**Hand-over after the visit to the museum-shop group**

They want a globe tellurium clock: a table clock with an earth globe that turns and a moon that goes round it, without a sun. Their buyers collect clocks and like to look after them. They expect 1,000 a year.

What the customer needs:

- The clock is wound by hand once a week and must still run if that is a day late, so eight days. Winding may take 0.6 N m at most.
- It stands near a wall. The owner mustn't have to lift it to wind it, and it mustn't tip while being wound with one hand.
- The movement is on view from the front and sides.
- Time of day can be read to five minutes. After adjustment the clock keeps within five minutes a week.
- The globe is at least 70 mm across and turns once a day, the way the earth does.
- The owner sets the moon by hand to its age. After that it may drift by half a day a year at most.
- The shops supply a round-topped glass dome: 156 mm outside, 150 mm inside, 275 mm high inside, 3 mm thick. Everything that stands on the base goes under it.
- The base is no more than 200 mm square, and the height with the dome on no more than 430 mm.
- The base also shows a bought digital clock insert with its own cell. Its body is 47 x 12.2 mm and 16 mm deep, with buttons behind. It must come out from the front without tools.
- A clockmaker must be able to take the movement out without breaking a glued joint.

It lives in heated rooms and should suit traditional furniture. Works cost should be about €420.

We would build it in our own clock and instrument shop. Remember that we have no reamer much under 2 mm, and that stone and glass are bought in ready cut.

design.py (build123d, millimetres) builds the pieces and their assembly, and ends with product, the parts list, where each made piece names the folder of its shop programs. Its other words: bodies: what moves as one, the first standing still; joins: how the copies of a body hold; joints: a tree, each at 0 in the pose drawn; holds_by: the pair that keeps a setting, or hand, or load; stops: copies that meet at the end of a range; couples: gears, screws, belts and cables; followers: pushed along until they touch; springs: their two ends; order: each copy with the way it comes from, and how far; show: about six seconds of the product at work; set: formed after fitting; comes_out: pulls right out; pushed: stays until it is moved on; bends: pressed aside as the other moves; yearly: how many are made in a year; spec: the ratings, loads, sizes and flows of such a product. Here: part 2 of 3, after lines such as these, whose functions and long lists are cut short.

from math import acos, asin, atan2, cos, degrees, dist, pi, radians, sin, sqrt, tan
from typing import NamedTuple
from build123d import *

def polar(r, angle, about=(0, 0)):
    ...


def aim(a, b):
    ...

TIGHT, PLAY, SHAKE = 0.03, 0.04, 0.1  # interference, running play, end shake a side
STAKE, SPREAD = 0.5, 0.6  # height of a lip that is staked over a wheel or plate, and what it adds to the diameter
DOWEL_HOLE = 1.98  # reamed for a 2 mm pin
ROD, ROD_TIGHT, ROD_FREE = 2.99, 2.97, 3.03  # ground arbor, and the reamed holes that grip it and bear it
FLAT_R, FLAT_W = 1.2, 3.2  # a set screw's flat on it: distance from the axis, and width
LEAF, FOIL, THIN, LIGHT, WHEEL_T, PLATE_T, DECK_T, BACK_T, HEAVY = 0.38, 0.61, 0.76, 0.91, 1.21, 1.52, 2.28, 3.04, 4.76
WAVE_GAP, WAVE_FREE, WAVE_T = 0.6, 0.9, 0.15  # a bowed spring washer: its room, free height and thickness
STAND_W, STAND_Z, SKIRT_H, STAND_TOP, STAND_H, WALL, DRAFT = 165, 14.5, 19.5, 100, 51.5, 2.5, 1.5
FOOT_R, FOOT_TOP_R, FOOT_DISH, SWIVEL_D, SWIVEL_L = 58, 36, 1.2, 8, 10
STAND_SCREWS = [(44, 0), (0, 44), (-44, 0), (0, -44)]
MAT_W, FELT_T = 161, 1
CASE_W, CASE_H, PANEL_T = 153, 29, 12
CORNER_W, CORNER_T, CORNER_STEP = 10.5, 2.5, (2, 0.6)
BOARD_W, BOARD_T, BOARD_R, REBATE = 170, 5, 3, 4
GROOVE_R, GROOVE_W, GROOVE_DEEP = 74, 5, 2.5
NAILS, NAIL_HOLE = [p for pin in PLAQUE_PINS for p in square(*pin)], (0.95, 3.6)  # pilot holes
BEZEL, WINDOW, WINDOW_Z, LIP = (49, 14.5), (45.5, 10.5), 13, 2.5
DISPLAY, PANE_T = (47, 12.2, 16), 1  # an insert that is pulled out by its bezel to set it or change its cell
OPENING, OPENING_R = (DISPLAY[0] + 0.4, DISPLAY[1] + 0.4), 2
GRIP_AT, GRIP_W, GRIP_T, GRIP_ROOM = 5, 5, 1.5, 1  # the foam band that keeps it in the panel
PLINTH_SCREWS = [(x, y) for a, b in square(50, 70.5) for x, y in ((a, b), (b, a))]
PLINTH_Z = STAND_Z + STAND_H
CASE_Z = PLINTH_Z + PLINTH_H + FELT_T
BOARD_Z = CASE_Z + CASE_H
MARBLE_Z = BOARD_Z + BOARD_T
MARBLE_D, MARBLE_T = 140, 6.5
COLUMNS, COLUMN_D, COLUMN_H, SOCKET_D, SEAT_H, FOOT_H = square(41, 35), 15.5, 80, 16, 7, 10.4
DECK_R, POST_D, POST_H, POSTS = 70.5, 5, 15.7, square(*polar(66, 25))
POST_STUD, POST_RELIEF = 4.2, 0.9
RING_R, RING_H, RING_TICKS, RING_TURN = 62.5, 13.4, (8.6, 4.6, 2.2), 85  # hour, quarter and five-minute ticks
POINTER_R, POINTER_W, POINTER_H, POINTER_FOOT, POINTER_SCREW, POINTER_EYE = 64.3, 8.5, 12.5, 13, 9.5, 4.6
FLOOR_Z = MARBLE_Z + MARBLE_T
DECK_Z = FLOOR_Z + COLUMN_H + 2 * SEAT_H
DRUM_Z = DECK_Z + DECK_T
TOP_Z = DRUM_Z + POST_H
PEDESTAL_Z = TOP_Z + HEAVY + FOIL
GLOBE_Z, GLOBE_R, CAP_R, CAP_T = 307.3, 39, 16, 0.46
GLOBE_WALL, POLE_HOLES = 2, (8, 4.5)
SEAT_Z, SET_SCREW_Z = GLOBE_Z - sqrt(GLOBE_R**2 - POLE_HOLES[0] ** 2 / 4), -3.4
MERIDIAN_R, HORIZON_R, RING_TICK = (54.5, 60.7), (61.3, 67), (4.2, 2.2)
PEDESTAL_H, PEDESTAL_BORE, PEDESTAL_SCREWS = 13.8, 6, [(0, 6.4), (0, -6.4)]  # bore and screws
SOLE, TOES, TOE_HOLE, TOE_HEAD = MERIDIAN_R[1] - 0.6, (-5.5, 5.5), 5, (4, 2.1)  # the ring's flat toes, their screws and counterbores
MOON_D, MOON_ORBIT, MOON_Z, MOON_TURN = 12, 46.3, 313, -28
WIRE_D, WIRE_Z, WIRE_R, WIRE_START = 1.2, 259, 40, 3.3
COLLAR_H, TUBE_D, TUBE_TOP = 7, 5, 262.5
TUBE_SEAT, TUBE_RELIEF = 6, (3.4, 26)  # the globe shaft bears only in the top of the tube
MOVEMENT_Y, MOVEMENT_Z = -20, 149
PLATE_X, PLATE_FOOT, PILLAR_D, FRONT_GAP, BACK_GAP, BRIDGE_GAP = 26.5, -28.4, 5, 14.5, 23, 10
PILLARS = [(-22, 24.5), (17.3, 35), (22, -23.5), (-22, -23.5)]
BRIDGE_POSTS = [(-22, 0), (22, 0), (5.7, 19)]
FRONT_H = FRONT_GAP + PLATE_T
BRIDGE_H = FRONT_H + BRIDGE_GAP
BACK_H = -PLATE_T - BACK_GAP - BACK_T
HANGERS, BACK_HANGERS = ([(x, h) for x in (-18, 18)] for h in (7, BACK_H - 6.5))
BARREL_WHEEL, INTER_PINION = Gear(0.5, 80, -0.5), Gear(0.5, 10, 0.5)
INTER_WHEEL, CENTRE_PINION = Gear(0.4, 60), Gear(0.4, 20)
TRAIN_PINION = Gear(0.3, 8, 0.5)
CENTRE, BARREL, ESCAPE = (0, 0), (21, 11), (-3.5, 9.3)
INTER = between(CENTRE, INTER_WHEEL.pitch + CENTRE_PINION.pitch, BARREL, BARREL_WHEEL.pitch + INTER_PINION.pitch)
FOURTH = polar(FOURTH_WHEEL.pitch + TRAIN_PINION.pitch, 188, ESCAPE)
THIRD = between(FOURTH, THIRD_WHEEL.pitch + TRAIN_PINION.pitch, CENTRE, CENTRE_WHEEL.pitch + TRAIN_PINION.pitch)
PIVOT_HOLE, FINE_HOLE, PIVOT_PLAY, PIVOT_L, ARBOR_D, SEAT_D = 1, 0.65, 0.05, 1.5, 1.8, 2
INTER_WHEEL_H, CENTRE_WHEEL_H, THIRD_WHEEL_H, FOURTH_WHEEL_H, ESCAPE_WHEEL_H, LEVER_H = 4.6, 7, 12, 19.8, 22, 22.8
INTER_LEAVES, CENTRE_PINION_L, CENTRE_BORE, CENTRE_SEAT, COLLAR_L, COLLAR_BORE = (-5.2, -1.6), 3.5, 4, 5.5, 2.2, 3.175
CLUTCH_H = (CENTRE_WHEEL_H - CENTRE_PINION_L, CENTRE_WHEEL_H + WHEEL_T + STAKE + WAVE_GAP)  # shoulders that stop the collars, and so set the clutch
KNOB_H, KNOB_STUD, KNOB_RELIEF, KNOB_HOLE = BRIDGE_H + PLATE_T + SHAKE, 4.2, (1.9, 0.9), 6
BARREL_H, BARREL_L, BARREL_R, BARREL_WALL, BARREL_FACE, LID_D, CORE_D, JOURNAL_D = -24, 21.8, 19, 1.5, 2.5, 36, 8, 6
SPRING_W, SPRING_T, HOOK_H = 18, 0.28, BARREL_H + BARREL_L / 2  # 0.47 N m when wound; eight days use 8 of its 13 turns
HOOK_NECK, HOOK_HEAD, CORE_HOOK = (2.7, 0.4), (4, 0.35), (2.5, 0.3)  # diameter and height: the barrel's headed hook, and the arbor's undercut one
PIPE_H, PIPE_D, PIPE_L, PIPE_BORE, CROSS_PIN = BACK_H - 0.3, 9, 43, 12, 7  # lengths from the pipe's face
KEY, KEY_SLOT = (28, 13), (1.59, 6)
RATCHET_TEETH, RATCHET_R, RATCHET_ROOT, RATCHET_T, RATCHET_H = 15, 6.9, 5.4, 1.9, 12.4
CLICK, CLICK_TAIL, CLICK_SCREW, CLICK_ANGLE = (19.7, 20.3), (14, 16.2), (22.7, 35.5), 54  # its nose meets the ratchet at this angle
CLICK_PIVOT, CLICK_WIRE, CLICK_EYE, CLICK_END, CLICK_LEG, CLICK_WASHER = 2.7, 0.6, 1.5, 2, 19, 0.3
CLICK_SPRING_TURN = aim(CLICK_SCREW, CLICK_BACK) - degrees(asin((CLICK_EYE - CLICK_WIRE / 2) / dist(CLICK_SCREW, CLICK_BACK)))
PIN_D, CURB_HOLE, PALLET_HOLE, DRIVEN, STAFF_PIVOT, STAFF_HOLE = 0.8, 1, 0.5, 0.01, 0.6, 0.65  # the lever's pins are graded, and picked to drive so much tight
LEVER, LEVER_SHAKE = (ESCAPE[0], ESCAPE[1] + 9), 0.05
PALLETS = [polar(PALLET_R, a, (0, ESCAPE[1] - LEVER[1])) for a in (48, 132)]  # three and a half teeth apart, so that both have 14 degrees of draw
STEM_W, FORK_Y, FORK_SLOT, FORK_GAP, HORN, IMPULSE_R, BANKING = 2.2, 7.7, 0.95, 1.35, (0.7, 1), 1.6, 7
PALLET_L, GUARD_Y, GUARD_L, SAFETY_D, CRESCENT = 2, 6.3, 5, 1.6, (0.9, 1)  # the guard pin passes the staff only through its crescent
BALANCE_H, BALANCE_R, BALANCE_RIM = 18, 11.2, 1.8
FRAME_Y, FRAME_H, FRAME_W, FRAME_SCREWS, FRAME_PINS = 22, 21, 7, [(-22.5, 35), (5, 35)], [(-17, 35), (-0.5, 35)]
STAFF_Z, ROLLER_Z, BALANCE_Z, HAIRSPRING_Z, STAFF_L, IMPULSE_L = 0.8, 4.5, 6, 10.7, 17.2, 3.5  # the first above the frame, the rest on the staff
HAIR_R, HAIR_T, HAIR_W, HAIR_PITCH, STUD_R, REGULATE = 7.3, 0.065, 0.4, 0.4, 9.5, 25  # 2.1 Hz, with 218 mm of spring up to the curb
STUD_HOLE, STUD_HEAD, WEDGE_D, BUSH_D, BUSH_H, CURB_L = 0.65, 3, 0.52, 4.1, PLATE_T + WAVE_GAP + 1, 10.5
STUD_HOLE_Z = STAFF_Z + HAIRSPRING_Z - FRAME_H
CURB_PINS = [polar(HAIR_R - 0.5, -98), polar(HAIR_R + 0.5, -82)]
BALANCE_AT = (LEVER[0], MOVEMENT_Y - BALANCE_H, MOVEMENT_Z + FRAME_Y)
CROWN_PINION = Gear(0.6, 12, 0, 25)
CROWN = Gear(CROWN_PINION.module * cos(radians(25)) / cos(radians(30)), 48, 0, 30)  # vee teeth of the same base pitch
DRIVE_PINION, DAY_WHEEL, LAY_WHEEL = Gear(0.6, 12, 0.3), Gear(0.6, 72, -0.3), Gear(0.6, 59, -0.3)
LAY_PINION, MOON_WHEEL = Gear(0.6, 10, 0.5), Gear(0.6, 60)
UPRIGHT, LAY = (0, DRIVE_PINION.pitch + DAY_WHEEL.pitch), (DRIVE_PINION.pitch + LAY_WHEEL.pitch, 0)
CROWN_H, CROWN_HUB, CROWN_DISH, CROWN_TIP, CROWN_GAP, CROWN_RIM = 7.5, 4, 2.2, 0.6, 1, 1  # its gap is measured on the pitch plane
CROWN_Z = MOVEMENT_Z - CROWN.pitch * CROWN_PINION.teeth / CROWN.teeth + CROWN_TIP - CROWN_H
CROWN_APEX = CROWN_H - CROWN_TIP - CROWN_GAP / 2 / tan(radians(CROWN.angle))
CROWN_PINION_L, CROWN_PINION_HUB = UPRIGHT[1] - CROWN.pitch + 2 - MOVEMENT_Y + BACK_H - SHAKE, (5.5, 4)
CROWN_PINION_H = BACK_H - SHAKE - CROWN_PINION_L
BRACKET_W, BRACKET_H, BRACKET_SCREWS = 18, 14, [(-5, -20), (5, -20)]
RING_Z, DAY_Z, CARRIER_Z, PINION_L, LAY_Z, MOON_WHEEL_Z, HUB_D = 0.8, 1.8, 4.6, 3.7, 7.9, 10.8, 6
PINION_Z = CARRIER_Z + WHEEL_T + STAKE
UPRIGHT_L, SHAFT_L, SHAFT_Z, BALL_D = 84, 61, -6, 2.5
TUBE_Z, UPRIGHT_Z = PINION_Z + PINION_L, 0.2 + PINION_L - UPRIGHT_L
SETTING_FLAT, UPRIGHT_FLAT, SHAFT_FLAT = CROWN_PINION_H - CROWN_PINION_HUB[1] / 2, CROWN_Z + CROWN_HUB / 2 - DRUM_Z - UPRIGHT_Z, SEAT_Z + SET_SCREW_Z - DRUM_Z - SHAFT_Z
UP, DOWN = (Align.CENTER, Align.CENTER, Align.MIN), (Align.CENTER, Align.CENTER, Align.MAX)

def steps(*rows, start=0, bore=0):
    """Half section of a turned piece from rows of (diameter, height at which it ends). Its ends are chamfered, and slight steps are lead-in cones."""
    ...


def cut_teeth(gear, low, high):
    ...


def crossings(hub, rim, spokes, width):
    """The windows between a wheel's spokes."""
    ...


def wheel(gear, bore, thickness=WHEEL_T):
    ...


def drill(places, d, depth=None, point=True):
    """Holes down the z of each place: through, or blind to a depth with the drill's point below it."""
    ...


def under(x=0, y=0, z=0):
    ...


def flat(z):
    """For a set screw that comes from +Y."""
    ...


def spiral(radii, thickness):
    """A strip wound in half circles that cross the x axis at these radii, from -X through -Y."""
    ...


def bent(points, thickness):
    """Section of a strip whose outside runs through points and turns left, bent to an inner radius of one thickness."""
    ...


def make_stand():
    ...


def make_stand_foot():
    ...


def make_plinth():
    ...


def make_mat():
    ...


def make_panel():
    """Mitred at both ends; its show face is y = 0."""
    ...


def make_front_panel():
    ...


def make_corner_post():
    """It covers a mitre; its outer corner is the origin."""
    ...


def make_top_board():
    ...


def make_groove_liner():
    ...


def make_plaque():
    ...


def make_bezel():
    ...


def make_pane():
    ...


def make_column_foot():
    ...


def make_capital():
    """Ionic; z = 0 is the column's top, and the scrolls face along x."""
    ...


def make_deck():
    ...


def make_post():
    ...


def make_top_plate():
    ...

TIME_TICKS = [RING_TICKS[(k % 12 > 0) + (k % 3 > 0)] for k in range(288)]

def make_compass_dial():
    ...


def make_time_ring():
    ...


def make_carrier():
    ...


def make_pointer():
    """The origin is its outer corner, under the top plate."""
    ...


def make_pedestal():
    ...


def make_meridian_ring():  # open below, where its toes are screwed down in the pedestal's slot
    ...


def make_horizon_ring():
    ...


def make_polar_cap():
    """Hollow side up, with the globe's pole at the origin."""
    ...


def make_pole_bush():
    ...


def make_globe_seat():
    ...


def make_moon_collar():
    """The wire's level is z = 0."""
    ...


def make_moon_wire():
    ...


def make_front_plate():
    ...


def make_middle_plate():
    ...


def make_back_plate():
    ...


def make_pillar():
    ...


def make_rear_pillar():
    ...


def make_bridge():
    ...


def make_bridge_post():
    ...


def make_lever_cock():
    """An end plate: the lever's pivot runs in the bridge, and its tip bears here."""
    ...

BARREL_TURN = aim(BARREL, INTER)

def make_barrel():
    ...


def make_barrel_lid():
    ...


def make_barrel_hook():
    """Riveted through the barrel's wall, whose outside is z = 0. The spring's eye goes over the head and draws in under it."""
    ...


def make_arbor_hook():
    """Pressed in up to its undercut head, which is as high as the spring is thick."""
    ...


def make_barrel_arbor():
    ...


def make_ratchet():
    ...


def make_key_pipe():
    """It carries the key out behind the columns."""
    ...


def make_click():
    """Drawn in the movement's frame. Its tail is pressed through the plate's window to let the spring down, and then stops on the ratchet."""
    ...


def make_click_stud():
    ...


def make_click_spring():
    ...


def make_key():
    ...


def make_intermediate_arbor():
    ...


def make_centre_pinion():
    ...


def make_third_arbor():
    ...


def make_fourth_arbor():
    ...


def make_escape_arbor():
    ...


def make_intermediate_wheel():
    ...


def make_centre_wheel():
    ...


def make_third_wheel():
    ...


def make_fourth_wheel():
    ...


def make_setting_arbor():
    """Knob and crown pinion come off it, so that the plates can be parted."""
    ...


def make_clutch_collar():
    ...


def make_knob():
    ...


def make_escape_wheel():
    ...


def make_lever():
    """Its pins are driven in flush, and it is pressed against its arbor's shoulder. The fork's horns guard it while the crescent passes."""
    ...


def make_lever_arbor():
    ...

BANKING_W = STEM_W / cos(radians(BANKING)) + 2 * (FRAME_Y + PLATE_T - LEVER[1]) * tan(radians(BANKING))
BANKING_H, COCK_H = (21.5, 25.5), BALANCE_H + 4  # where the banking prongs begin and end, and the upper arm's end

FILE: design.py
def make_balance_frame():
    """Drawn in the movement's frame. The prongs of its lower arm bank the lever; two steady pins locate it."""
    x, low, top = LEVER[0], FRAME_Y, FRAME_Y + FRAME_H
    left, right = FRAME_SCREWS
    with BuildPart() as frame:
        extrude(Plane.YZ.offset(x) * bent([(low, BANKING_H[1]), (low, 0), (top, 0), (top, COCK_H)], PLATE_T), FRAME_W / 2, both=True)
        with BuildSketch():
            SlotCenterPoint(((left[0] + right[0]) / 2, left[1]), right, 7)
        extrude(amount=PLATE_T)
        with Locations((x, low, BANKING_H[0])):
            Box(BANKING_W, 5, 10, align=UP, mode=Mode.SUBTRACT)
        drill(FRAME_SCREWS, 2.9)
        drill(FRAME_PINS, SEAT_D + 0.02)
        drill([Location((x, low, BALANCE_H), (90, 0, 0))], DOWEL_HOLE, PLATE_T, False)
        drill([Location((x, top, BALANCE_H), (-90, 0, 0))], 2, PLATE_T, False)
        drill([Location((x, top, BALANCE_H - STUD_R), (-90, 0, 0))], SEAT_D, PLATE_T, False)
    return frame.part


FRAME_SCREW_H, FRAME_SCREW_L = 16.5, 5.6


def make_frame_screw():
    with BuildPart() as screw:
        revolve(steps((2.5, 0), (4, FRAME_SCREW_H), start=-FRAME_SCREW_L))
        with Locations((0, 0, FRAME_SCREW_H)):
            Box(0.8, 5, 2, mode=Mode.SUBTRACT)
    return screw.part


def make_balance_staff(stock=0):
    """It stands on a domed pivot. Stock is left on pivots and seat for grinding."""
    with BuildPart() as staff:
        revolve(steps((SAFETY_D, ROLLER_Z), (5, BALANCE_Z), (SEAT_D + TIGHT + stock, BALANCE_Z + 1.5), (1.5, STAFF_L - 1.2), start=1.2))
        with BuildSketch(Plane.XZ), Locations((0, STAFF_L / 2)):
            SlotOverall(STAFF_L, STAFF_PIVOT + stock, rotation=90)
            split(bisect_by=Plane.YZ)
        revolve()
        drill([(0, -IMPULSE_R)], PIN_D + 0.05)
        drill([under(0, -CRESCENT[0], 1.2)], CRESCENT[1], 1.4)
    return staff.part


def make_balance_wheel():
    with BuildPart() as balance:
        with BuildSketch():
            Circle(BALANCE_R)
            add(crossings(2.6, BALANCE_R - BALANCE_RIM, 3, 1.4), mode=Mode.SUBTRACT)
        extrude(amount=WHEEL_T)
        drill([(0, 0)], SEAT_D)
    return balance.part


def make_regulator():
    with BuildPart() as regulator:
        with BuildSketch():
            Circle(3.6)
            SlotCenterPoint((0, -HAIR_R / 2), (0, -HAIR_R), 5)
            Polygon((0, 0), polar(STUD_R, 90 - REGULATE), polar(STUD_R, 90 + REGULATE), align=None)
            with BuildLine(mode=Mode.PRIVATE):
                swing = CenterArc((0, 0), STUD_R, 90 - REGULATE, 2 * REGULATE)
            SlotArc(swing, STUD_HEAD + 3.4)
            SlotArc(swing, STUD_HEAD + 0.2, mode=Mode.SUBTRACT)  # the hairspring's stud stops it
        extrude(amount=PLATE_T)
        drill([(0, 0)], BUSH_D + 0.1)
        drill(CURB_PINS, CURB_HOLE)
    return regulator.part


def make_curb_pin():
    """Riveted in the regulator, whose underside is z = 0. Its shoulder holds it square."""
    with BuildPart() as pin:
        revolve(steps((PIN_D, 2.5 - CURB_L), (1.5, 0), (CURB_HOLE - 0.02, PLATE_T), (1.5, PLATE_T + STAKE), start=-CURB_L))
    return pin.part


def make_balance_stud():
    """Pivot of the regulator; z = 0 is the frame's top. The bearing screw passes through it, and the screw's lock nut clamps it."""
    with BuildPart() as stud:
        revolve(steps((BUSH_D, PLATE_T + WAVE_GAP), (7, BUSH_H), bore=2.1))
    return stud.part


def make_hairspring_stud():
    """It stays in the frame, whose top is z = 0. A taper pin wedges the spring's end in its cross hole."""
    with BuildPart() as stud:
        revolve(steps((SEAT_D - 0.1, -PLATE_T), (SEAT_D + TIGHT, 0), (STUD_HEAD, PLATE_T), start=STUD_HOLE_Z - 1))
        drill([Location((0, 0, STUD_HOLE_Z), (0, 90, 0))], STUD_HOLE)
    return stud.part


# Drive to globe and moon

def make_crown_pinion():
    hub, length = CROWN_PINION_HUB
    with BuildPart() as pinion:
        revolve(steps((hub, 0), (2 * CROWN_PINION.tip, 4), (hub, CROWN_PINION_L), start=-length, bore=ROD_FREE))
        cut_teeth(CROWN_PINION, 0, 4)
        drill([Location((-hub / 2, 0, -length / 2), (0, -90, 0))], 2, hub / 2, False)
    return pinion.part


def make_crown_wheel():
    outer, slope = CROWN.pitch + CROWN_RIM / 2, tan(radians(CROWN.angle))
    with BuildPart() as crown:
        revolve(steps((7, CROWN_HUB), (2 * outer, CROWN_H), bore=ROD_FREE))
        drill([Location((0, 3.5, CROWN_HUB / 2), (-90, 0, 0))], 2, 3, False)
        drill([(0, 0, CROWN_H)], 2 * (outer - CROWN_RIM), CROWN_DISH, False)
        with BuildSketch(Plane.YZ.offset(outer + 1), mode=Mode.PRIVATE) as vee:
            Polygon((0, CROWN_APEX), (1.5 * slope, CROWN_APEX + 1.5), (-1.5 * slope, CROWN_APEX + 1.5), align=None)
        gap = extrude(vee.sketch, 3, dir=(-1, 0, 0), mode=Mode.PRIVATE)
        with PolarLocations(0, CROWN.teeth):
            add(gap, mode=Mode.SUBTRACT)
    return crown.part


BRACKET_L = UPRIGHT[1] - MOVEMENT_Y + BACK_H


def make_bracket():
    """The origin is its outer corner, on the back plate."""
    half = BRACKET_W / 2
    with BuildPart() as bracket:
        extrude(Plane.YZ * bent([(BRACKET_L + 4, 0), (0, 0), (0, -BRACKET_H)], PLATE_T), half, both=True)
        with BuildSketch():
            Polygon((-half, 0), (half, 0), (half, 8), (3, BRACKET_L + 4), (-3, BRACKET_L + 4), (-half, 8), align=None)
        extrude(amount=-BRACKET_H, mode=Mode.INTERSECT)
        drill([(0, BRACKET_L)], ROD_FREE)
        with BuildSketch(Plane.XZ), Locations(*[(x, MOVEMENT_Z + y - CROWN_Z) for x, y in BRACKET_SCREWS]):
            SlotOverall(4.4, 3.3, rotation=90)  # they set the depth of the crown wheel's teeth
        extrude(amount=-PLATE_T, mode=Mode.SUBTRACT)
    return bracket.part


def make_upright_arbor():
    with BuildPart() as arbor:
        revolve(steps((ROD, UPRIGHT_L)))
        flat(UPRIGHT_FLAT)
    return arbor.part


def make_globe_shaft():
    with BuildPart() as shaft:
        revolve(steps((ROD, SHAFT_L)))
        flat(SHAFT_FLAT)
    return shaft.part


def make_drive_pinion():
    with BuildPart() as pinion:
        revolve(steps((2 * DRIVE_PINION.tip, PINION_L), bore=ROD_TIGHT))
        cut_teeth(DRIVE_PINION, 0, PINION_L)
    return pinion.part


BALL_Z = SHAFT_Z - BALL_D / 2
STEP_DEEP = 1 - BALL_Z + BALL_D / 2 / sin(radians(59)) - 0.3 * ROD_FREE  # the ball lies in the drill's point


def make_step_bearing():
    with BuildPart() as bearing:
        revolve(steps((HUB_D + TIGHT, 0), (8, 1), start=-10.5))
        drill([(0, 0, 1)], ROD_FREE, STEP_DEEP)
    return bearing.part

def make_day_hub():
    seat, lip = HUB_D + TIGHT, HUB_D + SPREAD
    with BuildPart() as hub:
        revolve(steps((lip, DAY_Z), (seat, DAY_Z + PLATE_T), (12, CARRIER_Z), (seat, CARRIER_Z + WHEEL_T), (lip, PINION_Z), start=DAY_Z - STAKE, bore=ROD_TIGHT))
    return hub.part


def make_day_wheel():
    return wheel(DAY_WHEEL, HUB_D, PLATE_T)


def make_lay_wheel():
    return wheel(LAY_WHEEL, 4.5)


def make_moon_wheel():
    return wheel(MOON_WHEEL, TUBE_SEAT + TIGHT)


def make_lay_pinion():
    with BuildPart() as pinion:
        revolve(steps((4.5 + SPREAD, LAY_Z), (4.5 + TIGHT, LAY_Z + WHEEL_T), (2 * LAY_PINION.tip, POST_H - 0.2), start=LAY_Z - STAKE, bore=2.5))
        cut_teeth(LAY_PINION, LAY_Z + WHEEL_T, POST_H - 0.2)
    return pinion.part


def make_lay_stud():
    with BuildPart() as stud:
        revolve(steps((4, LAY_Z - STAKE), (2.5 - PLAY, POST_H), (SEAT_D + 0.02, POST_H + 4), start=LAY_Z - STAKE - 0.8))
    return stud.part


def make_moon_tube():
    with BuildPart() as tube:
        revolve(steps((9, MOON_WHEEL_Z), (TUBE_SEAT, POST_H - 0.2), (TUBE_D - 0.01, TUBE_TOP - DRUM_Z), start=TUBE_Z, bore=3.1))
        drill([under(z=TUBE_Z)], *TUBE_RELIEF)
    return tube.part


SLIP_Z = MOON_WHEEL_Z + WHEEL_T + WAVE_GAP


def make_slip_ring():
    with BuildPart() as ring:
        revolve(steps((11.5, POST_H - 0.2), start=SLIP_Z, bore=TUBE_SEAT - TIGHT))
    return ring.part


# Bought parts

def sleeve(outer, bore, length):
    with BuildPart() as part:
        Cylinder(outer / 2, length, align=UP)
        if bore:
            Hole(bore / 2)
    return part.part


def spring_washer(outer, bore):
    rise = WAVE_FREE - WAVE_T
    radius = (outer**2 / 4 + rise**2) / (2 * rise)
    with BuildPart() as washer:
        with BuildSketch(Plane.XZ), Locations((0, radius + (WAVE_GAP - WAVE_FREE) / 2)):
            Circle(radius)
            Circle(radius - WAVE_T, mode=Mode.SUBTRACT)
        extrude(amount=outer, both=True)
        Cylinder(outer / 2, 4, mode=Mode.INTERSECT)
        Hole(bore / 2)
    return washer.part


def pan_screw(d, length, head, height, slot=0):
    with BuildPart() as screw:
        Cylinder(head / 2, height, align=UP)
        fillet(screw.edges().sort_by(Axis.Z)[-1], 0.4 * height)
        Cylinder(d / 2, length, align=DOWN)
        with Locations((0, 0, height)), PolarLocations(0, 1 if slot else 2, angular_range=180):
            Box(head if slot else head / 2, slot or d / 4, height, mode=Mode.SUBTRACT)
    return screw.part


def cap_screw(d, length, head, key):
    with BuildPart() as screw:
        Cylinder(head / 2, d, align=UP)
        Cylinder(d / 2, length, align=DOWN)
        with BuildSketch(Plane.XY.offset(d)):
            RegularPolygon(key / 2, 6, major_radius=False)
        extrude(amount=-0.55 * d, mode=Mode.SUBTRACT)
    return screw.part


def flat_screw(d, length, head, point=0):
    with BuildPart() as screw:
        with BuildSketch(Plane.XZ):
            Polygon((0, 0), (0, -length), (0.1 if point else d / 2 - 0.2, -length), (d / 2, (point or 0.2) - length), (d / 2, (d - head) / 2), (head / 2, 0), align=None)
        revolve()
    return screw.part


def nut(d, flats, height, dome=0):
    with BuildPart() as part:
        with BuildSketch():
            RegularPolygon(flats / 2, 6, major_radius=False)
        extrude(amount=height)
        if dome:
            Cylinder(2.6, dome, align=UP)
            fillet(part.edges().sort_by(Axis.Z)[-1], 2.5)
        drill([under()], d, 3.6, False)
    return part.part


def threaded_rod(d, length):
    with BuildPart() as rod:
        revolve(steps((d, 0), start=-length))
    return rod.part


def escutcheon_pin():
    with BuildPart() as pin:
        revolve(steps((1, 0), (2, 0.5), start=-4))
    return pin.part


def guard_pin():
    r = (PALLET_HOLE + DRIVEN) / 2
    with BuildPart() as pin:
        with BuildSketch(Plane.XZ):
            Polygon((0, 0), (0.02, 0), (r, 0.45), (r, GUARD_L), (0, GUARD_L), align=None)
        revolve()
    return pin.part


def impulse_pin():
    """Its flat front lets it stand deep in the fork."""
    with BuildPart() as pin:
        Cylinder(PIN_D / 2, IMPULSE_L, align=UP)
        split(bisect_by=Plane.XZ.offset(0.15), keep=Keep.BOTTOM)
    return pin.part


def bearing_screw():
    """It sets the staff's end shake; z = 0 is the floor of its hole."""
    with BuildPart() as screw:
        revolve(steps((2, 9), start=-1))
        with Locations(under(z=-1)):
            CounterSinkHole(STAFF_HOLE / 2, STAFF_HOLE, 1, 90)
        with Locations((0, 0, 9)):
            Box(0.4, 3, 1.6, mode=Mode.SUBTRACT)
    return screw.part


def display_grip():
    with BuildPart() as band:
        with BuildSketch(Plane.XY.offset(-GRIP_AT)):
            for inset, mode in ((GRIP_ROOM - GRIP_T, Mode.ADD), (GRIP_ROOM, Mode.SUBTRACT)):
                RectangleRounded(OPENING[0] - 2 * inset, OPENING[1] - 2 * inset, OPENING_R - inset, mode=mode)
        extrude(amount=-GRIP_W)
    return band.part


def display_unit():
    """Its two buttons and the cover of its cell are on the back."""
    width, height, depth = DISPLAY
    with BuildPart() as unit:
        with BuildSketch():
            RectangleRounded(width, height, OPENING_R - 0.2)
        extrude(amount=-depth)
        Box(*WINDOW, LIP + PANE_T, align=DOWN, mode=Mode.SUBTRACT)
        add(display_grip(), mode=Mode.SUBTRACT)
        for x, d in ((-16, 3), (-8, 3), (10, 10)):
            with Locations((x, 0, -depth)):
                Cylinder(d / 2, 0.8, align=DOWN)
    return unit.part


def marble_disc():
    with BuildPart() as disc:
        Cylinder(MARBLE_D / 2, MARBLE_T, align=UP)
        chamfer(disc.edges().sort_by(Axis.Z)[-1], 0.6)
        drill(COLUMNS, 5)
    return disc.part


def marble_column():
    with BuildPart() as column:
        revolve(steps((COLUMN_D, COLUMN_H), bore=5))
    return column.part


def glass_globe():
    with BuildPart() as globe:
        Sphere(GLOBE_R)
        Sphere(GLOBE_R - GLOBE_WALL, mode=Mode.SUBTRACT)
        drill([under(z=-GLOBE_R)], POLE_HOLES[0], 5, False)
        drill([(0, 0, GLOBE_R)], POLE_HOLES[1], 5, False)
    return globe.part


def moon_bead():
    with BuildPart() as bead:
        Sphere(MOON_D / 2)
        drill([under(z=-MOON_D / 2)], WIRE_D + 0.1, MOON_D / 2, False)
    return bead.part


def jewel():
    with BuildPart() as setting:
        Cylinder(SEAT_D / 2, STAFF_Z + 1, align=UP)
        drill([(0, 0, STAFF_Z + 1)], STAFF_HOLE, 1, False)
    return setting.part


def mainspring():
    inner, outer = (CORE_D + SPRING_T) / 2 + 0.02, BARREL_R - BARREL_WALL - SPRING_T / 2 - 0.02
    with BuildPart() as spring:
        extrude(spiral([inner, inner, *[5.8 + 0.22 * k for k in range(46)], outer, outer], SPRING_T), SPRING_W / 2, both=True)
        for r, x, head in ((inner, 0.18, CORE_HOOK[0]), (outer, (HOOK_NECK[0] - HOOK_HEAD[0] - 0.2) / 2, HOOK_HEAD[0])):
            drill([Location((x, -r - 0.5, 0), (90, 0, 0))], head + 0.2, 1.1, False)  # each eye passes over its hook's head, and is drawn in under it
    return spring.part


def hairspring():
    """With its collet. The last turn is set out from the coils, so that they breathe clear of curb and stud."""
    end = STUD_R - 0.22
    with BuildPart() as spring:
        with BuildSketch():
            add(spiral([1.8 + HAIR_PITCH * k / 2 for k in range(18)] + [HAIR_R, HAIR_R], HAIR_T))
            with BuildLine():
                tail = FilletPolyline((HAIR_R, 0), (HAIR_R, end), (-1.6, end), radius=6)
            trace(tail, HAIR_T)
        extrude(amount=HAIR_W / 2, both=True)
        Cylinder(1.8, 1.6)
        drill([(0, 0)], 1.48)
    return spring.part


# Places

def at(p, z=0, turn=0):
    return Location((*p, z), turn)


def fore(p, h=0, turn=0):
    """In the movement, facing the front."""
    return Location((0, MOVEMENT_Y, MOVEMENT_Z), (90, 0, 0)) * at(p, h, turn)


def aft(p, h=0, turn=0):
    return fore(p, h, turn) * under()


def gap_to(a, b, gear):
    """The turn that points a gap of the gear at a toward b."""
    return aim(a, b) + 180 / gear.teeth


def staff(z=0, p=CENTRE):
    return Location(BALANCE_AT) * at(p, z)


if __name__ == "__main__":
    sides = [Rot(0, 0, a) for a in (0, 90, 180, 270)]
    window = Location((0, -CASE_W / 2, CASE_Z + WINDOW_Z), (90, 0, 0))
    moon = Rot(0, 0, MOON_TURN)
    screw3, screw25, slotted = pan_screw(3, 6, 5.6, 2.4), pan_screw(2.5, 4, 5, 2.1), pan_screw(2.5, 5, 5, 1.5, 0.6)
    tapping, long_screw, large_washer, set_screw = pan_screw(2.9, 9.5, 5.6, 2.2), pan_screw(3, 8, 5.6, 2.4), sleeve(12, 4.3, 1), threaded_rod(2, 2)
    panel, corner, plaque, pin = make_panel(), make_corner_post(), make_plaque(), escutcheon_pin()
    foot, capital, post, pillar, rear_pillar = make_column_foot(), make_capital(), make_post(), make_pillar(), make_rear_pillar()
    bridge_post, collar, pinion, wave = make_bridge_post(), make_clutch_collar(), make_drive_pinion(), spring_washer(7, 4.2)
    ring_pin, curb_pin, nut4, hanger_screw = sleeve(3, 0, 10), make_curb_pin(), nut(4, 7, 3.2), cap_screw(3, 6, 5.5, 2.5)
    assembly = Compound(children=[
        make_stand_foot(),  # Stand foot-1
        at(CENTRE, STAND_Z) * make_stand(),  # Stand-1
        under(z=PLINTH_Z - WALL - SWIVEL_L) * large_washer,  # Swivel washer-1
        under(z=PLINTH_Z - WALL - SWIVEL_L - 1) * pan_screw(3.5, 13, 6.6, 2.9),  # Swivel screw-1
        *[under(*p, PLINTH_Z - WALL) * tapping for p in STAND_SCREWS],  # Stand screw
        at(CENTRE, PLINTH_Z) * make_plinth(),  # Plinth-1
        *[under(*p, PLINTH_Z + 0.1) * flat_screw(3, 30, 6, 3.6) for p in PLINTH_SCREWS],  # Plinth screw
        at(CENTRE, CASE_Z - FELT_T) * make_mat(),  # Mat-1
        at((0, -CASE_W / 2), CASE_Z) * make_front_panel(),  # Front panel-1
        *[side * at((0, -CASE_W / 2), CASE_Z) * panel for side in sides[1:]],  # Panel
        *[side * at((-CASE_W / 2 - CORNER_T,) * 2, CASE_Z) * corner for side in sides],  # Corner post
        window * make_bezel(),  # Bezel-1
        window * Pos(0, 0, -LIP - PANE_T) * make_pane(),  # Pane-1
        window * display_unit(),  # Display-1
        window * display_grip(),  # Display grip-1
        at(CENTRE, BOARD_Z) * make_top_board(),  # Top board-1
        at(CENTRE, MARBLE_Z - GROOVE_DEEP) * make_groove_liner(),  # Groove liner-1
        *[side * at(CENTRE, MARBLE_Z) * plaque for side in sides],  # Plaque
        *[at(p, MARBLE_Z + FOIL) * pin for p in NAILS],  # Plaque nail
        at(CENTRE, MARBLE_Z) * marble_disc(),  # Marble disc-1
        *[at(p, FLOOR_Z) * foot for p in COLUMNS],  # Column foot
        *[at(p, FLOOR_Z + SEAT_H) * marble_column() for p in COLUMNS],  # Column
        *[at(p, DECK_Z - SEAT_H, aim(CENTRE, p)) * capital for p in COLUMNS],  # Capital
        *[at(p, DRUM_Z + 3.7) * threaded_rod(4, 120) for p in COLUMNS],  # Tie rod
        *[under(*p, BOARD_Z - REBATE) * large_washer for p in COLUMNS],  # Washer
        *[at(p, DRUM_Z) * nut4 for p in COLUMNS],  # Nut
        *[under(*p, BOARD_Z - REBATE - 1) * nut4 for p in COLUMNS],  # Nut
        at(CENTRE, DECK_Z) * make_deck(),  # Deck-1
        *[at(p, DRUM_Z) * post for p in POSTS],  # Post
        *[under(*p, DECK_Z) * screw3 for p in POSTS],  # Screw
        *[under(x, MOVEMENT_Y - h, DECK_Z - t) * hanger_screw for row, t in ((HANGERS, PLATE_T), (BACK_HANGERS, BACK_T)) for x, h in row],  # Hanger screw
        *[aft(p, BACK_H) * long_screw for p in PILLARS],  # Long screw
        at(CENTRE, TOP_Z) * make_top_plate(),  # Top plate-1
        at(CENTRE, TOP_Z + HEAVY) * make_compass_dial(),  # Compass dial-1
        at((0, -POINTER_R), TOP_Z) * make_pointer(),  # Pointer-1
        under(0, POINTER_SCREW - POINTER_R, TOP_Z - LIGHT) * screw25,  # Small screw-1
        at(CENTRE, PEDESTAL_Z) * make_pedestal(),  # Pedestal-1
        *[under(*p, TOP_Z + 0.05) * flat_screw(2.5, 10, 5.6) for p in PEDESTAL_SCREWS],  # Pedestal screw
        Location((0, HEAVY / 2, GLOBE_Z), (90, 0, 0)) * make_meridian_ring(),  # Meridian ring-1
        *[under(x, 0, PEDESTAL_Z + TOE_HEAD[1]) * cap_screw(2, 12, 3.8, 1.5) for x in TOES],  # Toe screw
        at(CENTRE, GLOBE_Z - HEAVY / 2) * make_horizon_ring(),  # Horizon ring-1
        *[side * Location((HORIZON_R[1] - 0.1, 0, GLOBE_Z), (0, -90, 0)) * ring_pin for side in sides[::2]],  # Ring pin
        at(CENTRE, GLOBE_Z + MERIDIAN_R[0] - 3) * sleeve(1.5, 0, 6),  # Top pin-1
        at(CENTRE, GLOBE_Z) * glass_globe(),  # Globe-1
        under(z=GLOBE_Z + GLOBE_R) * make_polar_cap(),  # Polar cap-1
        at(CENTRE, GLOBE_Z + GLOBE_R + CAP_T - 0.06) * make_pole_bush(),  # Pole bush-1
        at(CENTRE, SEAT_Z) * make_globe_seat(),  # Globe seat-1
        Location((0, -FLAT_R - 2, SEAT_Z + SET_SCREW_Z), (90, 0, 0)) * set_screw,  # Set screw-1
        moon * at(CENTRE, WIRE_Z) * make_moon_collar(),  # Moon collar-1
        moon * Location((-TUBE_D / 2 - 2, 0, WIRE_Z), (0, -90, 0)) * set_screw,  # Set screw-3
        moon * at(CENTRE, WIRE_Z) * make_moon_wire(),  # Moon wire-1
        moon * at((MOON_ORBIT, 0), MOON_Z) * moon_bead(),  # Moon-1
        at(CENTRE, DRUM_Z) * make_step_bearing(),  # Step bearing-1
        at(CENTRE, DRUM_Z + BALL_Z) * Sphere(BALL_D / 2),  # Thrust ball-1
        at(CENTRE, DRUM_Z + SHAFT_Z, 180) * make_globe_shaft(),  # Globe shaft-1
        at(CENTRE, DRUM_Z) * make_day_hub(),  # Day hub-1
        at(CENTRE, DRUM_Z + DAY_Z, gap_to(CENTRE, UPRIGHT, DAY_WHEEL)) * make_day_wheel(),  # Day wheel-1
        at(CENTRE, DRUM_Z + CARRIER_Z) * make_carrier(),  # Carrier-1
        at(CENTRE, DRUM_Z + RING_Z, RING_TURN - 180 / len(TIME_TICKS)) * make_time_ring(),  # Time ring-1
        at(UPRIGHT, DRUM_Z + 0.2, aim(UPRIGHT, CENTRE)) * pinion,  # Drive pinion-1
        at(CENTRE, DRUM_Z + PINION_Z) * pinion,  # Drive pinion-2
        at(LAY, DRUM_Z + LAY_Z, gap_to(LAY, CENTRE, LAY_WHEEL)) * make_lay_wheel(),  # Lay wheel-1
        at(LAY, DRUM_Z, aim(LAY, CENTRE)) * make_lay_pinion(),  # Lay pinion-1
        at(LAY, DRUM_Z) * make_lay_stud(),  # Lay stud-1
        at(CENTRE, DRUM_Z + MOON_WHEEL_Z, gap_to(CENTRE, LAY, MOON_WHEEL)) * make_moon_wheel(),  # Moon wheel-1
        at(CENTRE, DRUM_Z) * make_moon_tube(),  # Moon tube-1
        at(CENTRE, DRUM_Z + MOON_WHEEL_Z + WHEEL_T) * spring_washer(11, 6.2),  # Slip washer-1
        at(CENTRE, DRUM_Z) * make_slip_ring(),  # Slip ring-1
        at(UPRIGHT, DRUM_Z + UPRIGHT_Z) * make_upright_arbor(),  # Upright arbor-1
        at(UPRIGHT, CROWN_Z) * make_crown_wheel(),  # Crown wheel-1
        Location((0, UPRIGHT[1] + FLAT_R + 2, CROWN_Z + CROWN_HUB / 2), (-90, 0, 0)) * set_screw,  # Set screw-2
        at((0, MOVEMENT_Y - BACK_H), CROWN_Z) * make_bracket(),  # Bracket-1
        *[aft(p, BACK_H - PLATE_T) * sleeve(7, 3.2, 0.5) for p in BRACKET_SCREWS],  # Bracket washer
        *[aft(p, BACK_H - PLATE_T - 0.5) * pan_screw(3, 5, 5.6, 2.4) for p in BRACKET_SCREWS],  # Bracket screw
        fore(CENTRE) * make_middle_plate(),  # Middle plate-1
        fore(CENTRE, FRONT_GAP) * make_front_plate(),  # Front plate-1
        fore(CENTRE, BACK_H) * make_back_plate(),  # Back plate-1
        *[fore(p) * pillar for p in PILLARS],  # Pillar
        *[fore(p, BACK_H + BACK_T) * rear_pillar for p in PILLARS],  # Rear pillar
        *[fore(p, FRONT_H) * nut(3, 5.5, 2.4, 6) for p in PILLARS],  # Dome nut
        *[fore(p, FRONT_H) * bridge_post for p in BRIDGE_POSTS],  # Bridge post

        fore(CENTRE, BRIDGE_H) * make_bridge(),  # Bridge-1
        fore(BRIDGE_POSTS[2], BRIDGE_H + PLATE_T, aim(BRIDGE_POSTS[2], LEVER)) * make_lever_cock(),  # Lever cock-1
        *[fore(p, BRIDGE_H + PLATE_T + t, a) * slotted for p, t, a in zip(BRIDGE_POSTS, (0, 0, LIGHT), (55, -40, -10))],  # Slotted screw
        fore(BARREL, BARREL_H, BARREL_TURN) * make_barrel(),  # Barrel-1
        fore(BARREL, BARREL_H) * make_barrel_lid(),  # Barrel lid-1
        fore(BARREL) * make_barrel_arbor(),  # Barrel arbor-1
        fore(BARREL, HOOK_H) * mainspring(),  # Mainspring-1
        fore(BARREL, HOOK_H) * Location((0, -CORE_D / 2, 0), (90, 0, 0)) * make_arbor_hook(),  # Arbor hook-1
        fore(BARREL, HOOK_H) * Location((0, -BARREL_R, 0), (90, 0, 0)) * make_barrel_hook(),  # Barrel hook-1
        fore(BARREL, RATCHET_H) * make_ratchet(),  # Ratchet-1
        fore(BARREL, PIPE_H) * make_key_pipe(),  # Key pipe-1
        fore(BARREL, PIPE_H - CROSS_PIN) * Location((0, 4, 0), (90, 0, 0)) * sleeve(2, 0, 8),  # Cross pin-1
        fore(BARREL, PIPE_H - PIPE_L + KEY_SLOT[1]) * Location((0, PLATE_T / 2, 0), (90, 0, 0)) * make_key(),  # Key-1
        fore(CENTRE, FRONT_GAP - PLATE_T - SHAKE) * make_click(),  # Click-1
        fore(CLICK, FRONT_GAP) * make_click_stud(),  # Click stud-1
        *[aft(CLICK_SCREW, FRONT_GAP - h) * sleeve(5, 2.2, CLICK_WASHER) for h in (0, CLICK_WASHER + CLICK_WIRE)],  # Click washer
        fore(CLICK_SCREW, FRONT_GAP - CLICK_WASHER - CLICK_WIRE / 2, CLICK_SPRING_TURN) * make_click_spring(),  # Click spring-1
        aft(CLICK_SCREW, FRONT_GAP - 2 * CLICK_WASHER - CLICK_WIRE) * pan_screw(2, 3, 4, 1.6),  # Click screw-1
        fore(INTER, 0, gap_to(INTER, BARREL, INTER_PINION)) * make_intermediate_arbor(),  # Intermediate arbor-1
        fore(INTER, INTER_WHEEL_H, aim(INTER, CENTRE)) * make_intermediate_wheel(),  # Intermediate wheel-1
        fore(CENTRE, CENTRE_WHEEL_H, gap_to(CENTRE, INTER, CENTRE_PINION)) * make_centre_pinion(),  # Centre pinion-1
        fore(CENTRE, CENTRE_WHEEL_H, aim(CENTRE, THIRD)) * make_centre_wheel(),  # Centre wheel-1
        fore(CENTRE) * make_setting_arbor(),  # Setting arbor-1
        fore(CENTRE, CROWN_PINION_H, -90) * make_crown_pinion(),  # Crown pinion-1
        fore((0, FLAT_R + 2), SETTING_FLAT) * Rot(-90, 0, 0) * set_screw,  # Set screw-4
        *[fore(CENTRE, h) * collar for h in (CLUTCH_H[0] - COLLAR_L, CLUTCH_H[1])],  # Clutch collar
        fore(CENTRE, CENTRE_WHEEL_H + WHEEL_T + STAKE) * wave,  # Wave washer-1
        fore(CENTRE, KNOB_H) * make_knob(),  # Knob-1
        fore(THIRD, 0, gap_to(THIRD, CENTRE, TRAIN_PINION)) * make_third_arbor(),  # Third arbor-1
        fore(THIRD, THIRD_WHEEL_H, aim(THIRD, FOURTH)) * make_third_wheel(),  # Third wheel-1
        fore(FOURTH, 0, gap_to(FOURTH, THIRD, TRAIN_PINION)) * make_fourth_arbor(),  # Fourth arbor-1
        fore(FOURTH, FOURTH_WHEEL_H, aim(FOURTH, ESCAPE)) * make_fourth_wheel(),  # Fourth wheel-1
        fore(ESCAPE, 0, gap_to(ESCAPE, FOURTH, TRAIN_PINION)) * make_escape_arbor(),  # Escape arbor-1
        fore(ESCAPE, ESCAPE_WHEEL_H, 130.9) * make_escape_wheel(),  # Escape wheel-1
        fore(LEVER) * make_lever_arbor(),  # Lever arbor-1
        fore(LEVER, LEVER_H) * make_lever(),  # Lever-1
        *[fore(LEVER) * at(p, LEVER_H + THIN - PALLET_L) * sleeve(PALLET_HOLE + DRIVEN, 0, PALLET_L) for p in PALLETS],  # Pallet pin
        fore(LEVER) * at((0, GUARD_Y), LEVER_H + THIN - GUARD_L) * guard_pin(),  # Guard pin-1
        fore(CENTRE) * make_balance_frame(),  # Balance frame-1
        *[fore(p, -1.5) * sleeve(2, 0, 3) for p in FRAME_PINS],  # Steady pin
        fore(FRAME_SCREWS[0], PLATE_T, 45) * make_frame_screw(),  # Frame screw-1
        fore(FRAME_SCREWS[1], PLATE_T) * pan_screw(2.5, 6, 5, 2.1),  # Plate screw-1
        *[aft(p, -PLATE_T) * nut(2.5, 5, 2) for p in FRAME_SCREWS],  # Frame nut
        staff() * jewel(),  # Jewel-1
        staff(STAFF_Z) * make_balance_staff(),  # Balance staff-1
        staff(STAFF_Z + BALANCE_Z - IMPULSE_L, (0, -IMPULSE_R)) * impulse_pin(),  # Impulse pin-1
        staff(STAFF_Z + BALANCE_Z) * Rot(0, 0, -45) * make_balance_wheel(),  # Balance wheel-1
        staff(STAFF_Z + HAIRSPRING_Z) * hairspring(),  # Hairspring-1
        staff(FRAME_H, (0, STUD_R)) * make_hairspring_stud(),  # Hairspring stud-1
        staff(STAFF_Z + HAIRSPRING_Z, (0, STUD_R + (STUD_HOLE - WEDGE_D) / 2)) * Cone(WEDGE_D / 2 + 0.02, WEDGE_D / 2 - 0.02, 4, rotation=(0, 90, 0)),  # Hairspring pin-1
        staff(FRAME_H) * make_regulator(),  # Regulator-1
        *[staff(FRAME_H, p) * curb_pin for p in CURB_PINS],  # Curb pin
        staff(FRAME_H + PLATE_T) * wave,  # Wave washer-2
        staff(FRAME_H) * make_balance_stud(),  # Balance stud-1
        staff(STAFF_Z + STAFF_L + SHAKE) * bearing_screw(),  # Bearing screw-1
        staff(FRAME_H + BUSH_H) * nut(2, 4, 1.6),  # Lock nut-1
    ])


def copies(piece, last, first=1):
    return [f"{piece}-{k}" for k in range(first, last + 1)]


def one(*pieces):
    return [f"{piece}-1" for piece in pieces]


def put(names, way=None, travel=30, **more):
    step = {"put": one(names) if isinstance(names, str) and names[0] != "@" else [names] if isinstance(names, str) else names, **more}
    return step | {"from": way, "travel": travel} if way else step


def group(name, *rows):
    return {"group": name, "steps": list(rows)}


def placed(rows):
    return [c for row in rows for c in (placed(row["steps"]) if "steps" in row else row["put"]) if c[0] != "@"]


def point(place):
    return list(place.position)


def hinge(name, place, axis, on="case", **more):
    return {"name": name, "type": "hinge", "on": on, "moves": name, "at": point(place), "axis": axis, **more}


def mesh(follows, drive, driven, driver, between):
    return {"follows": follows, "drive": drive, "ratio": -driver.teeth / driven.teeth, "between": between}


def thread(male, d, pitch, a, b):
    return {"male": male, "d": d, "pitch": pitch, "from": a, "to": b}


ABOVE, BELOW, FRONT, BACK, RIGHT, LEFT = [0, 0, 1], [0, 0, -1], [0, -1, 0], [0, 1, 0], [1, 0, 0], [-1, 0, 0]
GILT, RED_WOOD = "gold", "#6e2418 paint"
MADE = {
    ("ABS", "black plastic"): ["Stand", "Stand foot"],
    ("MDF", RED_WOOD): ["Plinth", "Top board"],  # veneered, and the red is a tinted lacquer
    ("mahogany", RED_WOOD): ["Corner post"],
    ("plywood", "cherry"): ["Panel", "Front panel"],  # faced with burl veneer
    ("felt", "black felt"): ["Mat", "Groove liner"],
    ("acrylic", "clear"): ["Pane"],
    ("zinc", GILT): ["Capital"],
    ("brass C260", GILT): ["Plaque", "Bezel", "Deck", "Top plate", "Compass dial", "Pointer", "Meridian ring", "Horizon ring", "Polar cap", "Moon wire",
                           "Front plate", "Middle plate", "Back plate", "Bridge"],
    ("brass C360", GILT): ["Column foot", "Post", "Pedestal", "Pole bush", "Globe seat", "Moon collar", "Knob"],
    ("brass C260", "brass"): ["Intermediate wheel", "Centre wheel", "Third wheel", "Fourth wheel", "Escape wheel", "Lever", "Bracket", "Day wheel", "Carrier",
                              "Lay wheel", "Moon wheel", "Key", "Bridge post", "Day hub", "Curb pin"],
    ("brass C360", "brass"): ["Pillar", "Rear pillar", "Barrel", "Barrel lid", "Key pipe", "Clutch collar", "Crown wheel", "Step bearing",
                              "Moon tube", "Slip ring", "Balance stud", "Hairspring stud"],
    ("nickel silver", "nickel"): ["Time ring", "Balance frame", "Regulator", "Lever cock"],
    ("aluminium 6061-T6", "aluminium"): ["Balance wheel"],  # light, so that the clock starts by itself
    ("free-cutting steel 11SMnPb30", "steel"): ["Barrel arbor", "Arbor hook", "Frame screw", "Crown pinion", "Drive pinion", "Lay stud"],
    ("cold-heading steel C10C", "steel"): ["Centre pinion", "Lay pinion", "Barrel hook", "Click stud"],
    ("stainless steel 303", "stainless steel"): ["Setting arbor", "Upright arbor"],
    ("stainless steel 420", "stainless steel"): ["Globe shaft"],
    ("tool steel O1", "steel"): ["Intermediate arbor", "Third arbor", "Fourth arbor", "Escape arbor", "Lever arbor", "Balance staff"],
    ("steel C45", "steel"): ["Click", "Ratchet"],
    ("spring steel", "steel"): ["Click spring"],
}
pieces = {name: {"folder": name.lower().replace(" ", "_"), "material": material, "finish": finish} for (material, finish), names in MADE.items() for name in names}
pieces["Click spring"]["flexible"] = True
for name in ("Bridge post", "Centre pinion", "Day hub", "Lay pinion", "Barrel hook", "Click stud", "Curb pin"):
    pieces[name]["set"] = True
pieces["Pillar"]["threads"] = [thread(True, 3, 0.5, [0, 0, -1], [0, 0, -6]), thread(True, 3, 0.5, [0, 0, FRONT_GAP + 0.8], [0, 0, FRONT_H + 3])]
pieces["Rear pillar"]["threads"] = [thread(False, 3, 0.5, [0, 0, z], [0, 0, z + 6]) for z in (0, BACK_GAP - 6)]
pieces["Post"]["threads"] = [thread(True, 3, 0.5, [0, 0, POST_H + POST_RELIEF], [0, 0, POST_H + POST_STUD])]
pieces["Top plate"]["threads"] = [thread(False, 3, 0.5, [*p, 0], [*p, HEAVY]) for p in POSTS]
pieces["Frame screw"]["threads"] = [thread(True, 2.5, 0.45, [0, 0, -2], [0, 0, -FRAME_SCREW_L])]
pieces["Setting arbor"]["threads"] = [thread(True, 2.5, 0.45, [0, 0, KNOB_H + KNOB_RELIEF[1]], [0, 0, KNOB_H + KNOB_STUD])]
pieces["Knob"]["threads"] = [thread(False, 2.5, 0.45, [0, 0, 0], [0, 0, KNOB_HOLE - 0.8])]
pieces |= {name: {"bought": size} for name, size in {
    "Swivel screw": "TAPPING 3.5x13", "Stand screw": "TAPPING 2.9x9.5", "Plinth screw": "WOOD 3x30", "Tie rod": "ROD M4x120",
    "Nut": "ISO4032 M4", "Frame nut": "ISO4032 M2.5", "Lock nut": "ISO4032 M2", "Screw": "ISO7045 M3x6", "Long screw": "ISO7045 M3x8",
    "Bracket screw": "ISO7045 M3x5", "Small screw": "ISO7045 M2.5x4", "Plate screw": "ISO7045 M2.5x6", "Click screw": "ISO7045 M2x3",
    "Hanger screw": "ISO4762 M3x6", "Toe screw": "ISO4762 M2x12", "Pedestal screw": "ISO10642 M2.5x10", "Set screw": "ISO4026 M2x2",
    "Bracket washer": "ISO7089 M3", "Click washer": "ISO7089 M2", "Thrust ball": "BALL 2.5", "Cross pin": "ISO2338 2x8", "Steady pin": "ISO2338 2x3"}.items()}
pieces |= {
    **{name: {"bought": "large washer ISO 7093 for M4, 4.3 x 12 x 1", "finish": "zinc steel", "material": "steel"} for name in ("Washer", "Swivel washer")},
    **{name: {"bought": size, "finish": "steel", "material": "steel"} for name, size in {
        "Pallet pin": "hardened steel pin 0.51 x 2, graded by 0.01", "Guard pin": "pointed steel pin 0.51 x 5, graded by 0.01",
        "Impulse pin": "hardened impulse pin, D section, 0.8 x 3.5"}.items()},
    "Hairspring pin": {"bought": "clockmaker's taper pin 0.5 x 4", "finish": "brass", "material": "brass"},
    "Bearing screw": {"bought": "slotted jewel bearing screw M2 x 10, for a 0.6 pivot", "finish": "steel", "material": "steel",
                      "threads": [thread(True, 2, 0.4, [0, 0, 9], [0, 0, -1])]},
    "Wave washer": {"bought": "bowed spring washer 4.2 x 7 x 0.15", "finish": "steel", "material": "spring steel", "flexible": True},
    "Slip washer": {"bought": "bowed spring washer 6.2 x 11 x 0.15", "finish": "steel", "material": "spring steel", "flexible": True},
    "Dome nut": {"bought": "DIN1587 M3", "finish": GILT},
    "Ring pin": {"bought": "ISO2338 3x10", "finish": GILT},
    "Top pin": {"bought": "ISO2338 1.5x6", "finish": GILT},
    "Slotted screw": {"bought": "slotted pan head screw ISO 1580 M2.5x5", "finish": "nickel", "material": "steel", "threads": [thread(True, 2.5, 0.45, [0, 0, 0], [0, 0, -5])]},
    "Plaque nail": {"bought": "escutcheon pin 1 x 4", "finish": "brass", "material": "brass"},
    "Display": {"bought": "self-contained LCD quartz clock insert 47 x 12 with its own 1.5 V cell", "finish": "#8d9294 plastic", "material": "ABS", "grams": 9},
    "Display grip": {"bought": "self-adhesive foam tape 5 x 1.5", "finish": "black rubber", "material": "foam"},
    "Marble disc": {"bought": "polished marble disc 140 x 6.5", "finish": "#141516 plastic", "material": "marble", "grams": 268},
    "Column": {"bought": "polished marble column 15.5 x 80, bored 5", "finish": "#141516 plastic", "material": "marble", "grams": 36},
    "Globe": {"bought": "blown blue glass globe 78", "finish": "#1c20c0 paint", "material": "glass", "grams": 90},
    "Moon": {"bought": "half-drilled agate bead 12", "finish": "#aab8dc plastic", "material": "agate", "grams": 2.4},
    "Jewel": {"bought": "capped jewel bearing in its setting 2 x 1.8, for a 0.6 pivot", "finish": "brass", "material": "ruby"},
    "Mainspring": {"bought": "clock mainspring 18 x 0.28 x 1650, eyes at both ends", "finish": "blackened steel", "material": "spring steel", "flexible": True},
    "Hairspring": {"bought": "self-compensating hairspring 0.4 x 0.065 with collet, matched to its balance", "finish": "steel", "material": "Nivarox nickel steel",
                   "flexible": True},
}

order = [
    group("intermediate", put("Intermediate arbor"), put("Intermediate wheel", FRONT)),
    group("centre", put("Centre wheel"), put("Centre pinion", BACK)),
    group("front", put("Front plate"), put(copies("Bridge post", 3), FRONT), put("Click", BACK), put("Click stud", BACK),
          put("Click washer", BACK), put("Click spring", BACK), put(["Click washer-2"], BACK), put("Click screw", BACK)),
    group("key", put("Key pipe"), put("Key", BACK)),
    group("clutch", put("Setting arbor"), put("Clutch collar", BACK, 45), put("@centre", FRONT, 40), put("Wave washer", FRONT, 40), put(["Clutch collar-2"], FRONT, 40)),
    *[group(name.lower(), put(f"{name} arbor"), put(f"{name} wheel", FRONT)) for name in ("Third", "Fourth", "Escape")],
    group("pallets", put("Lever"), put(copies("Pallet pin", 2), FRONT), put("Guard pin", FRONT)),
    group("lever", put("Lever arbor"), put("@pallets", BACK)),
    group("balance", put("Balance staff"), put("Impulse pin", BELOW), put("Balance wheel", ABOVE), put("Hairspring", ABOVE)),
    group("regulator", put("Regulator"), put(copies("Curb pin", 2), BELOW)),
    group("frame", put("Balance frame"), put("Jewel", BELOW, 8), put("Hairspring stud", ABOVE, 14)),
    group("core", put("Barrel arbor"), put("Arbor hook", BELOW)),
    group("barrel", put("Barrel"), put("Barrel hook", path=[[0, 0, 4], [0, 30, 0]]), put("@core", BACK, 45), put("Mainspring", in_place="wound"), put("Barrel lid", BACK)),
    group("movement", put("Middle plate"), put(copies("Steady pin", 2), FRONT), put("@frame", FRONT), put(one("Frame screw", "Plate screw"), FRONT),
          put(copies("Frame nut", 2), BACK), put(copies("Pillar", 4), FRONT), put(copies("Rear pillar", 4), BACK),
          put("@barrel", BACK, 60), put("Back plate", BACK), put(copies("Long screw", 4), BACK), put("Ratchet", FRONT),
          put("@intermediate", FRONT, 45), put("@clutch", FRONT, 65), put("@third", FRONT), put("@front", FRONT), put(copies("Dome nut", 4), FRONT),
          put("@fourth", FRONT, 40), put("@escape", FRONT),
          put("@balance", path=[[0, 0, 1.2], [0, -35, 0]]), put("Hairspring pin", LEFT, 8), put("@regulator", ABOVE, 14), put(["Wave washer-2"], ABOVE, 10),
          put("Balance stud", ABOVE, 10), put("Bearing screw", ABOVE, 12), put("Lock nut", ABOVE, 10),
          put("@lever", FRONT), put("Bridge", FRONT), put("Lever cock", FRONT), put(copies("Slotted screw", 3), FRONT), put("Knob", FRONT),
          put("Crown pinion", BACK), put(["Set screw-4"], ABOVE, 10), put("@key", BACK), put("Cross pin", BELOW, 45),
          put("Bracket", BACK), put(copies("Bracket washer", 2), BACK), put(copies("Bracket screw", 2), BACK)),
    group("upright", put("Upright arbor"), put("Drive pinion", ABOVE)),
    group("day", put("Day wheel"), put("Day hub", ABOVE), put("Carrier", ABOVE), put("Time ring", ABOVE), put("Globe shaft", ABOVE), put(["Drive pinion-2"], ABOVE, 55)),
    group("moon drive", put("Moon tube"), put("Moon wheel", ABOVE, 45), put("Slip washer", ABOVE, 45), put("Slip ring", ABOVE, 45)),
    group("lay", put("Lay wheel"), put("Lay pinion", ABOVE)),
    group("moon arm", put("Moon collar"), put("Moon wire", [*polar(1, MOON_TURN), 0]), put("Moon", ABOVE)),
    group("armillary", put("Meridian ring"), put("Top pin", BELOW, 10), put("Pedestal", BELOW), put(copies("Toe screw", 2), BELOW)),
    group("top", put("Top plate"), put("Compass dial", ABOVE), put("@armillary", ABOVE), put(copies("Pedestal screw", 2), BELOW), put("Pointer", BELOW),
          put("Small screw", BELOW), put(copies("Post", 4), BELOW), put("@moon drive", BELOW, 45), put("@lay", BELOW), put("Lay stud", BELOW)),
    group("earth", put("Globe"), put("Globe seat", BELOW), put("Polar cap", ABOVE), put("Pole bush", ABOVE)),
    group("insert", put("Display"), put("Display grip", in_place="wound"), put("Pane", FRONT), put("Bezel", FRONT)),
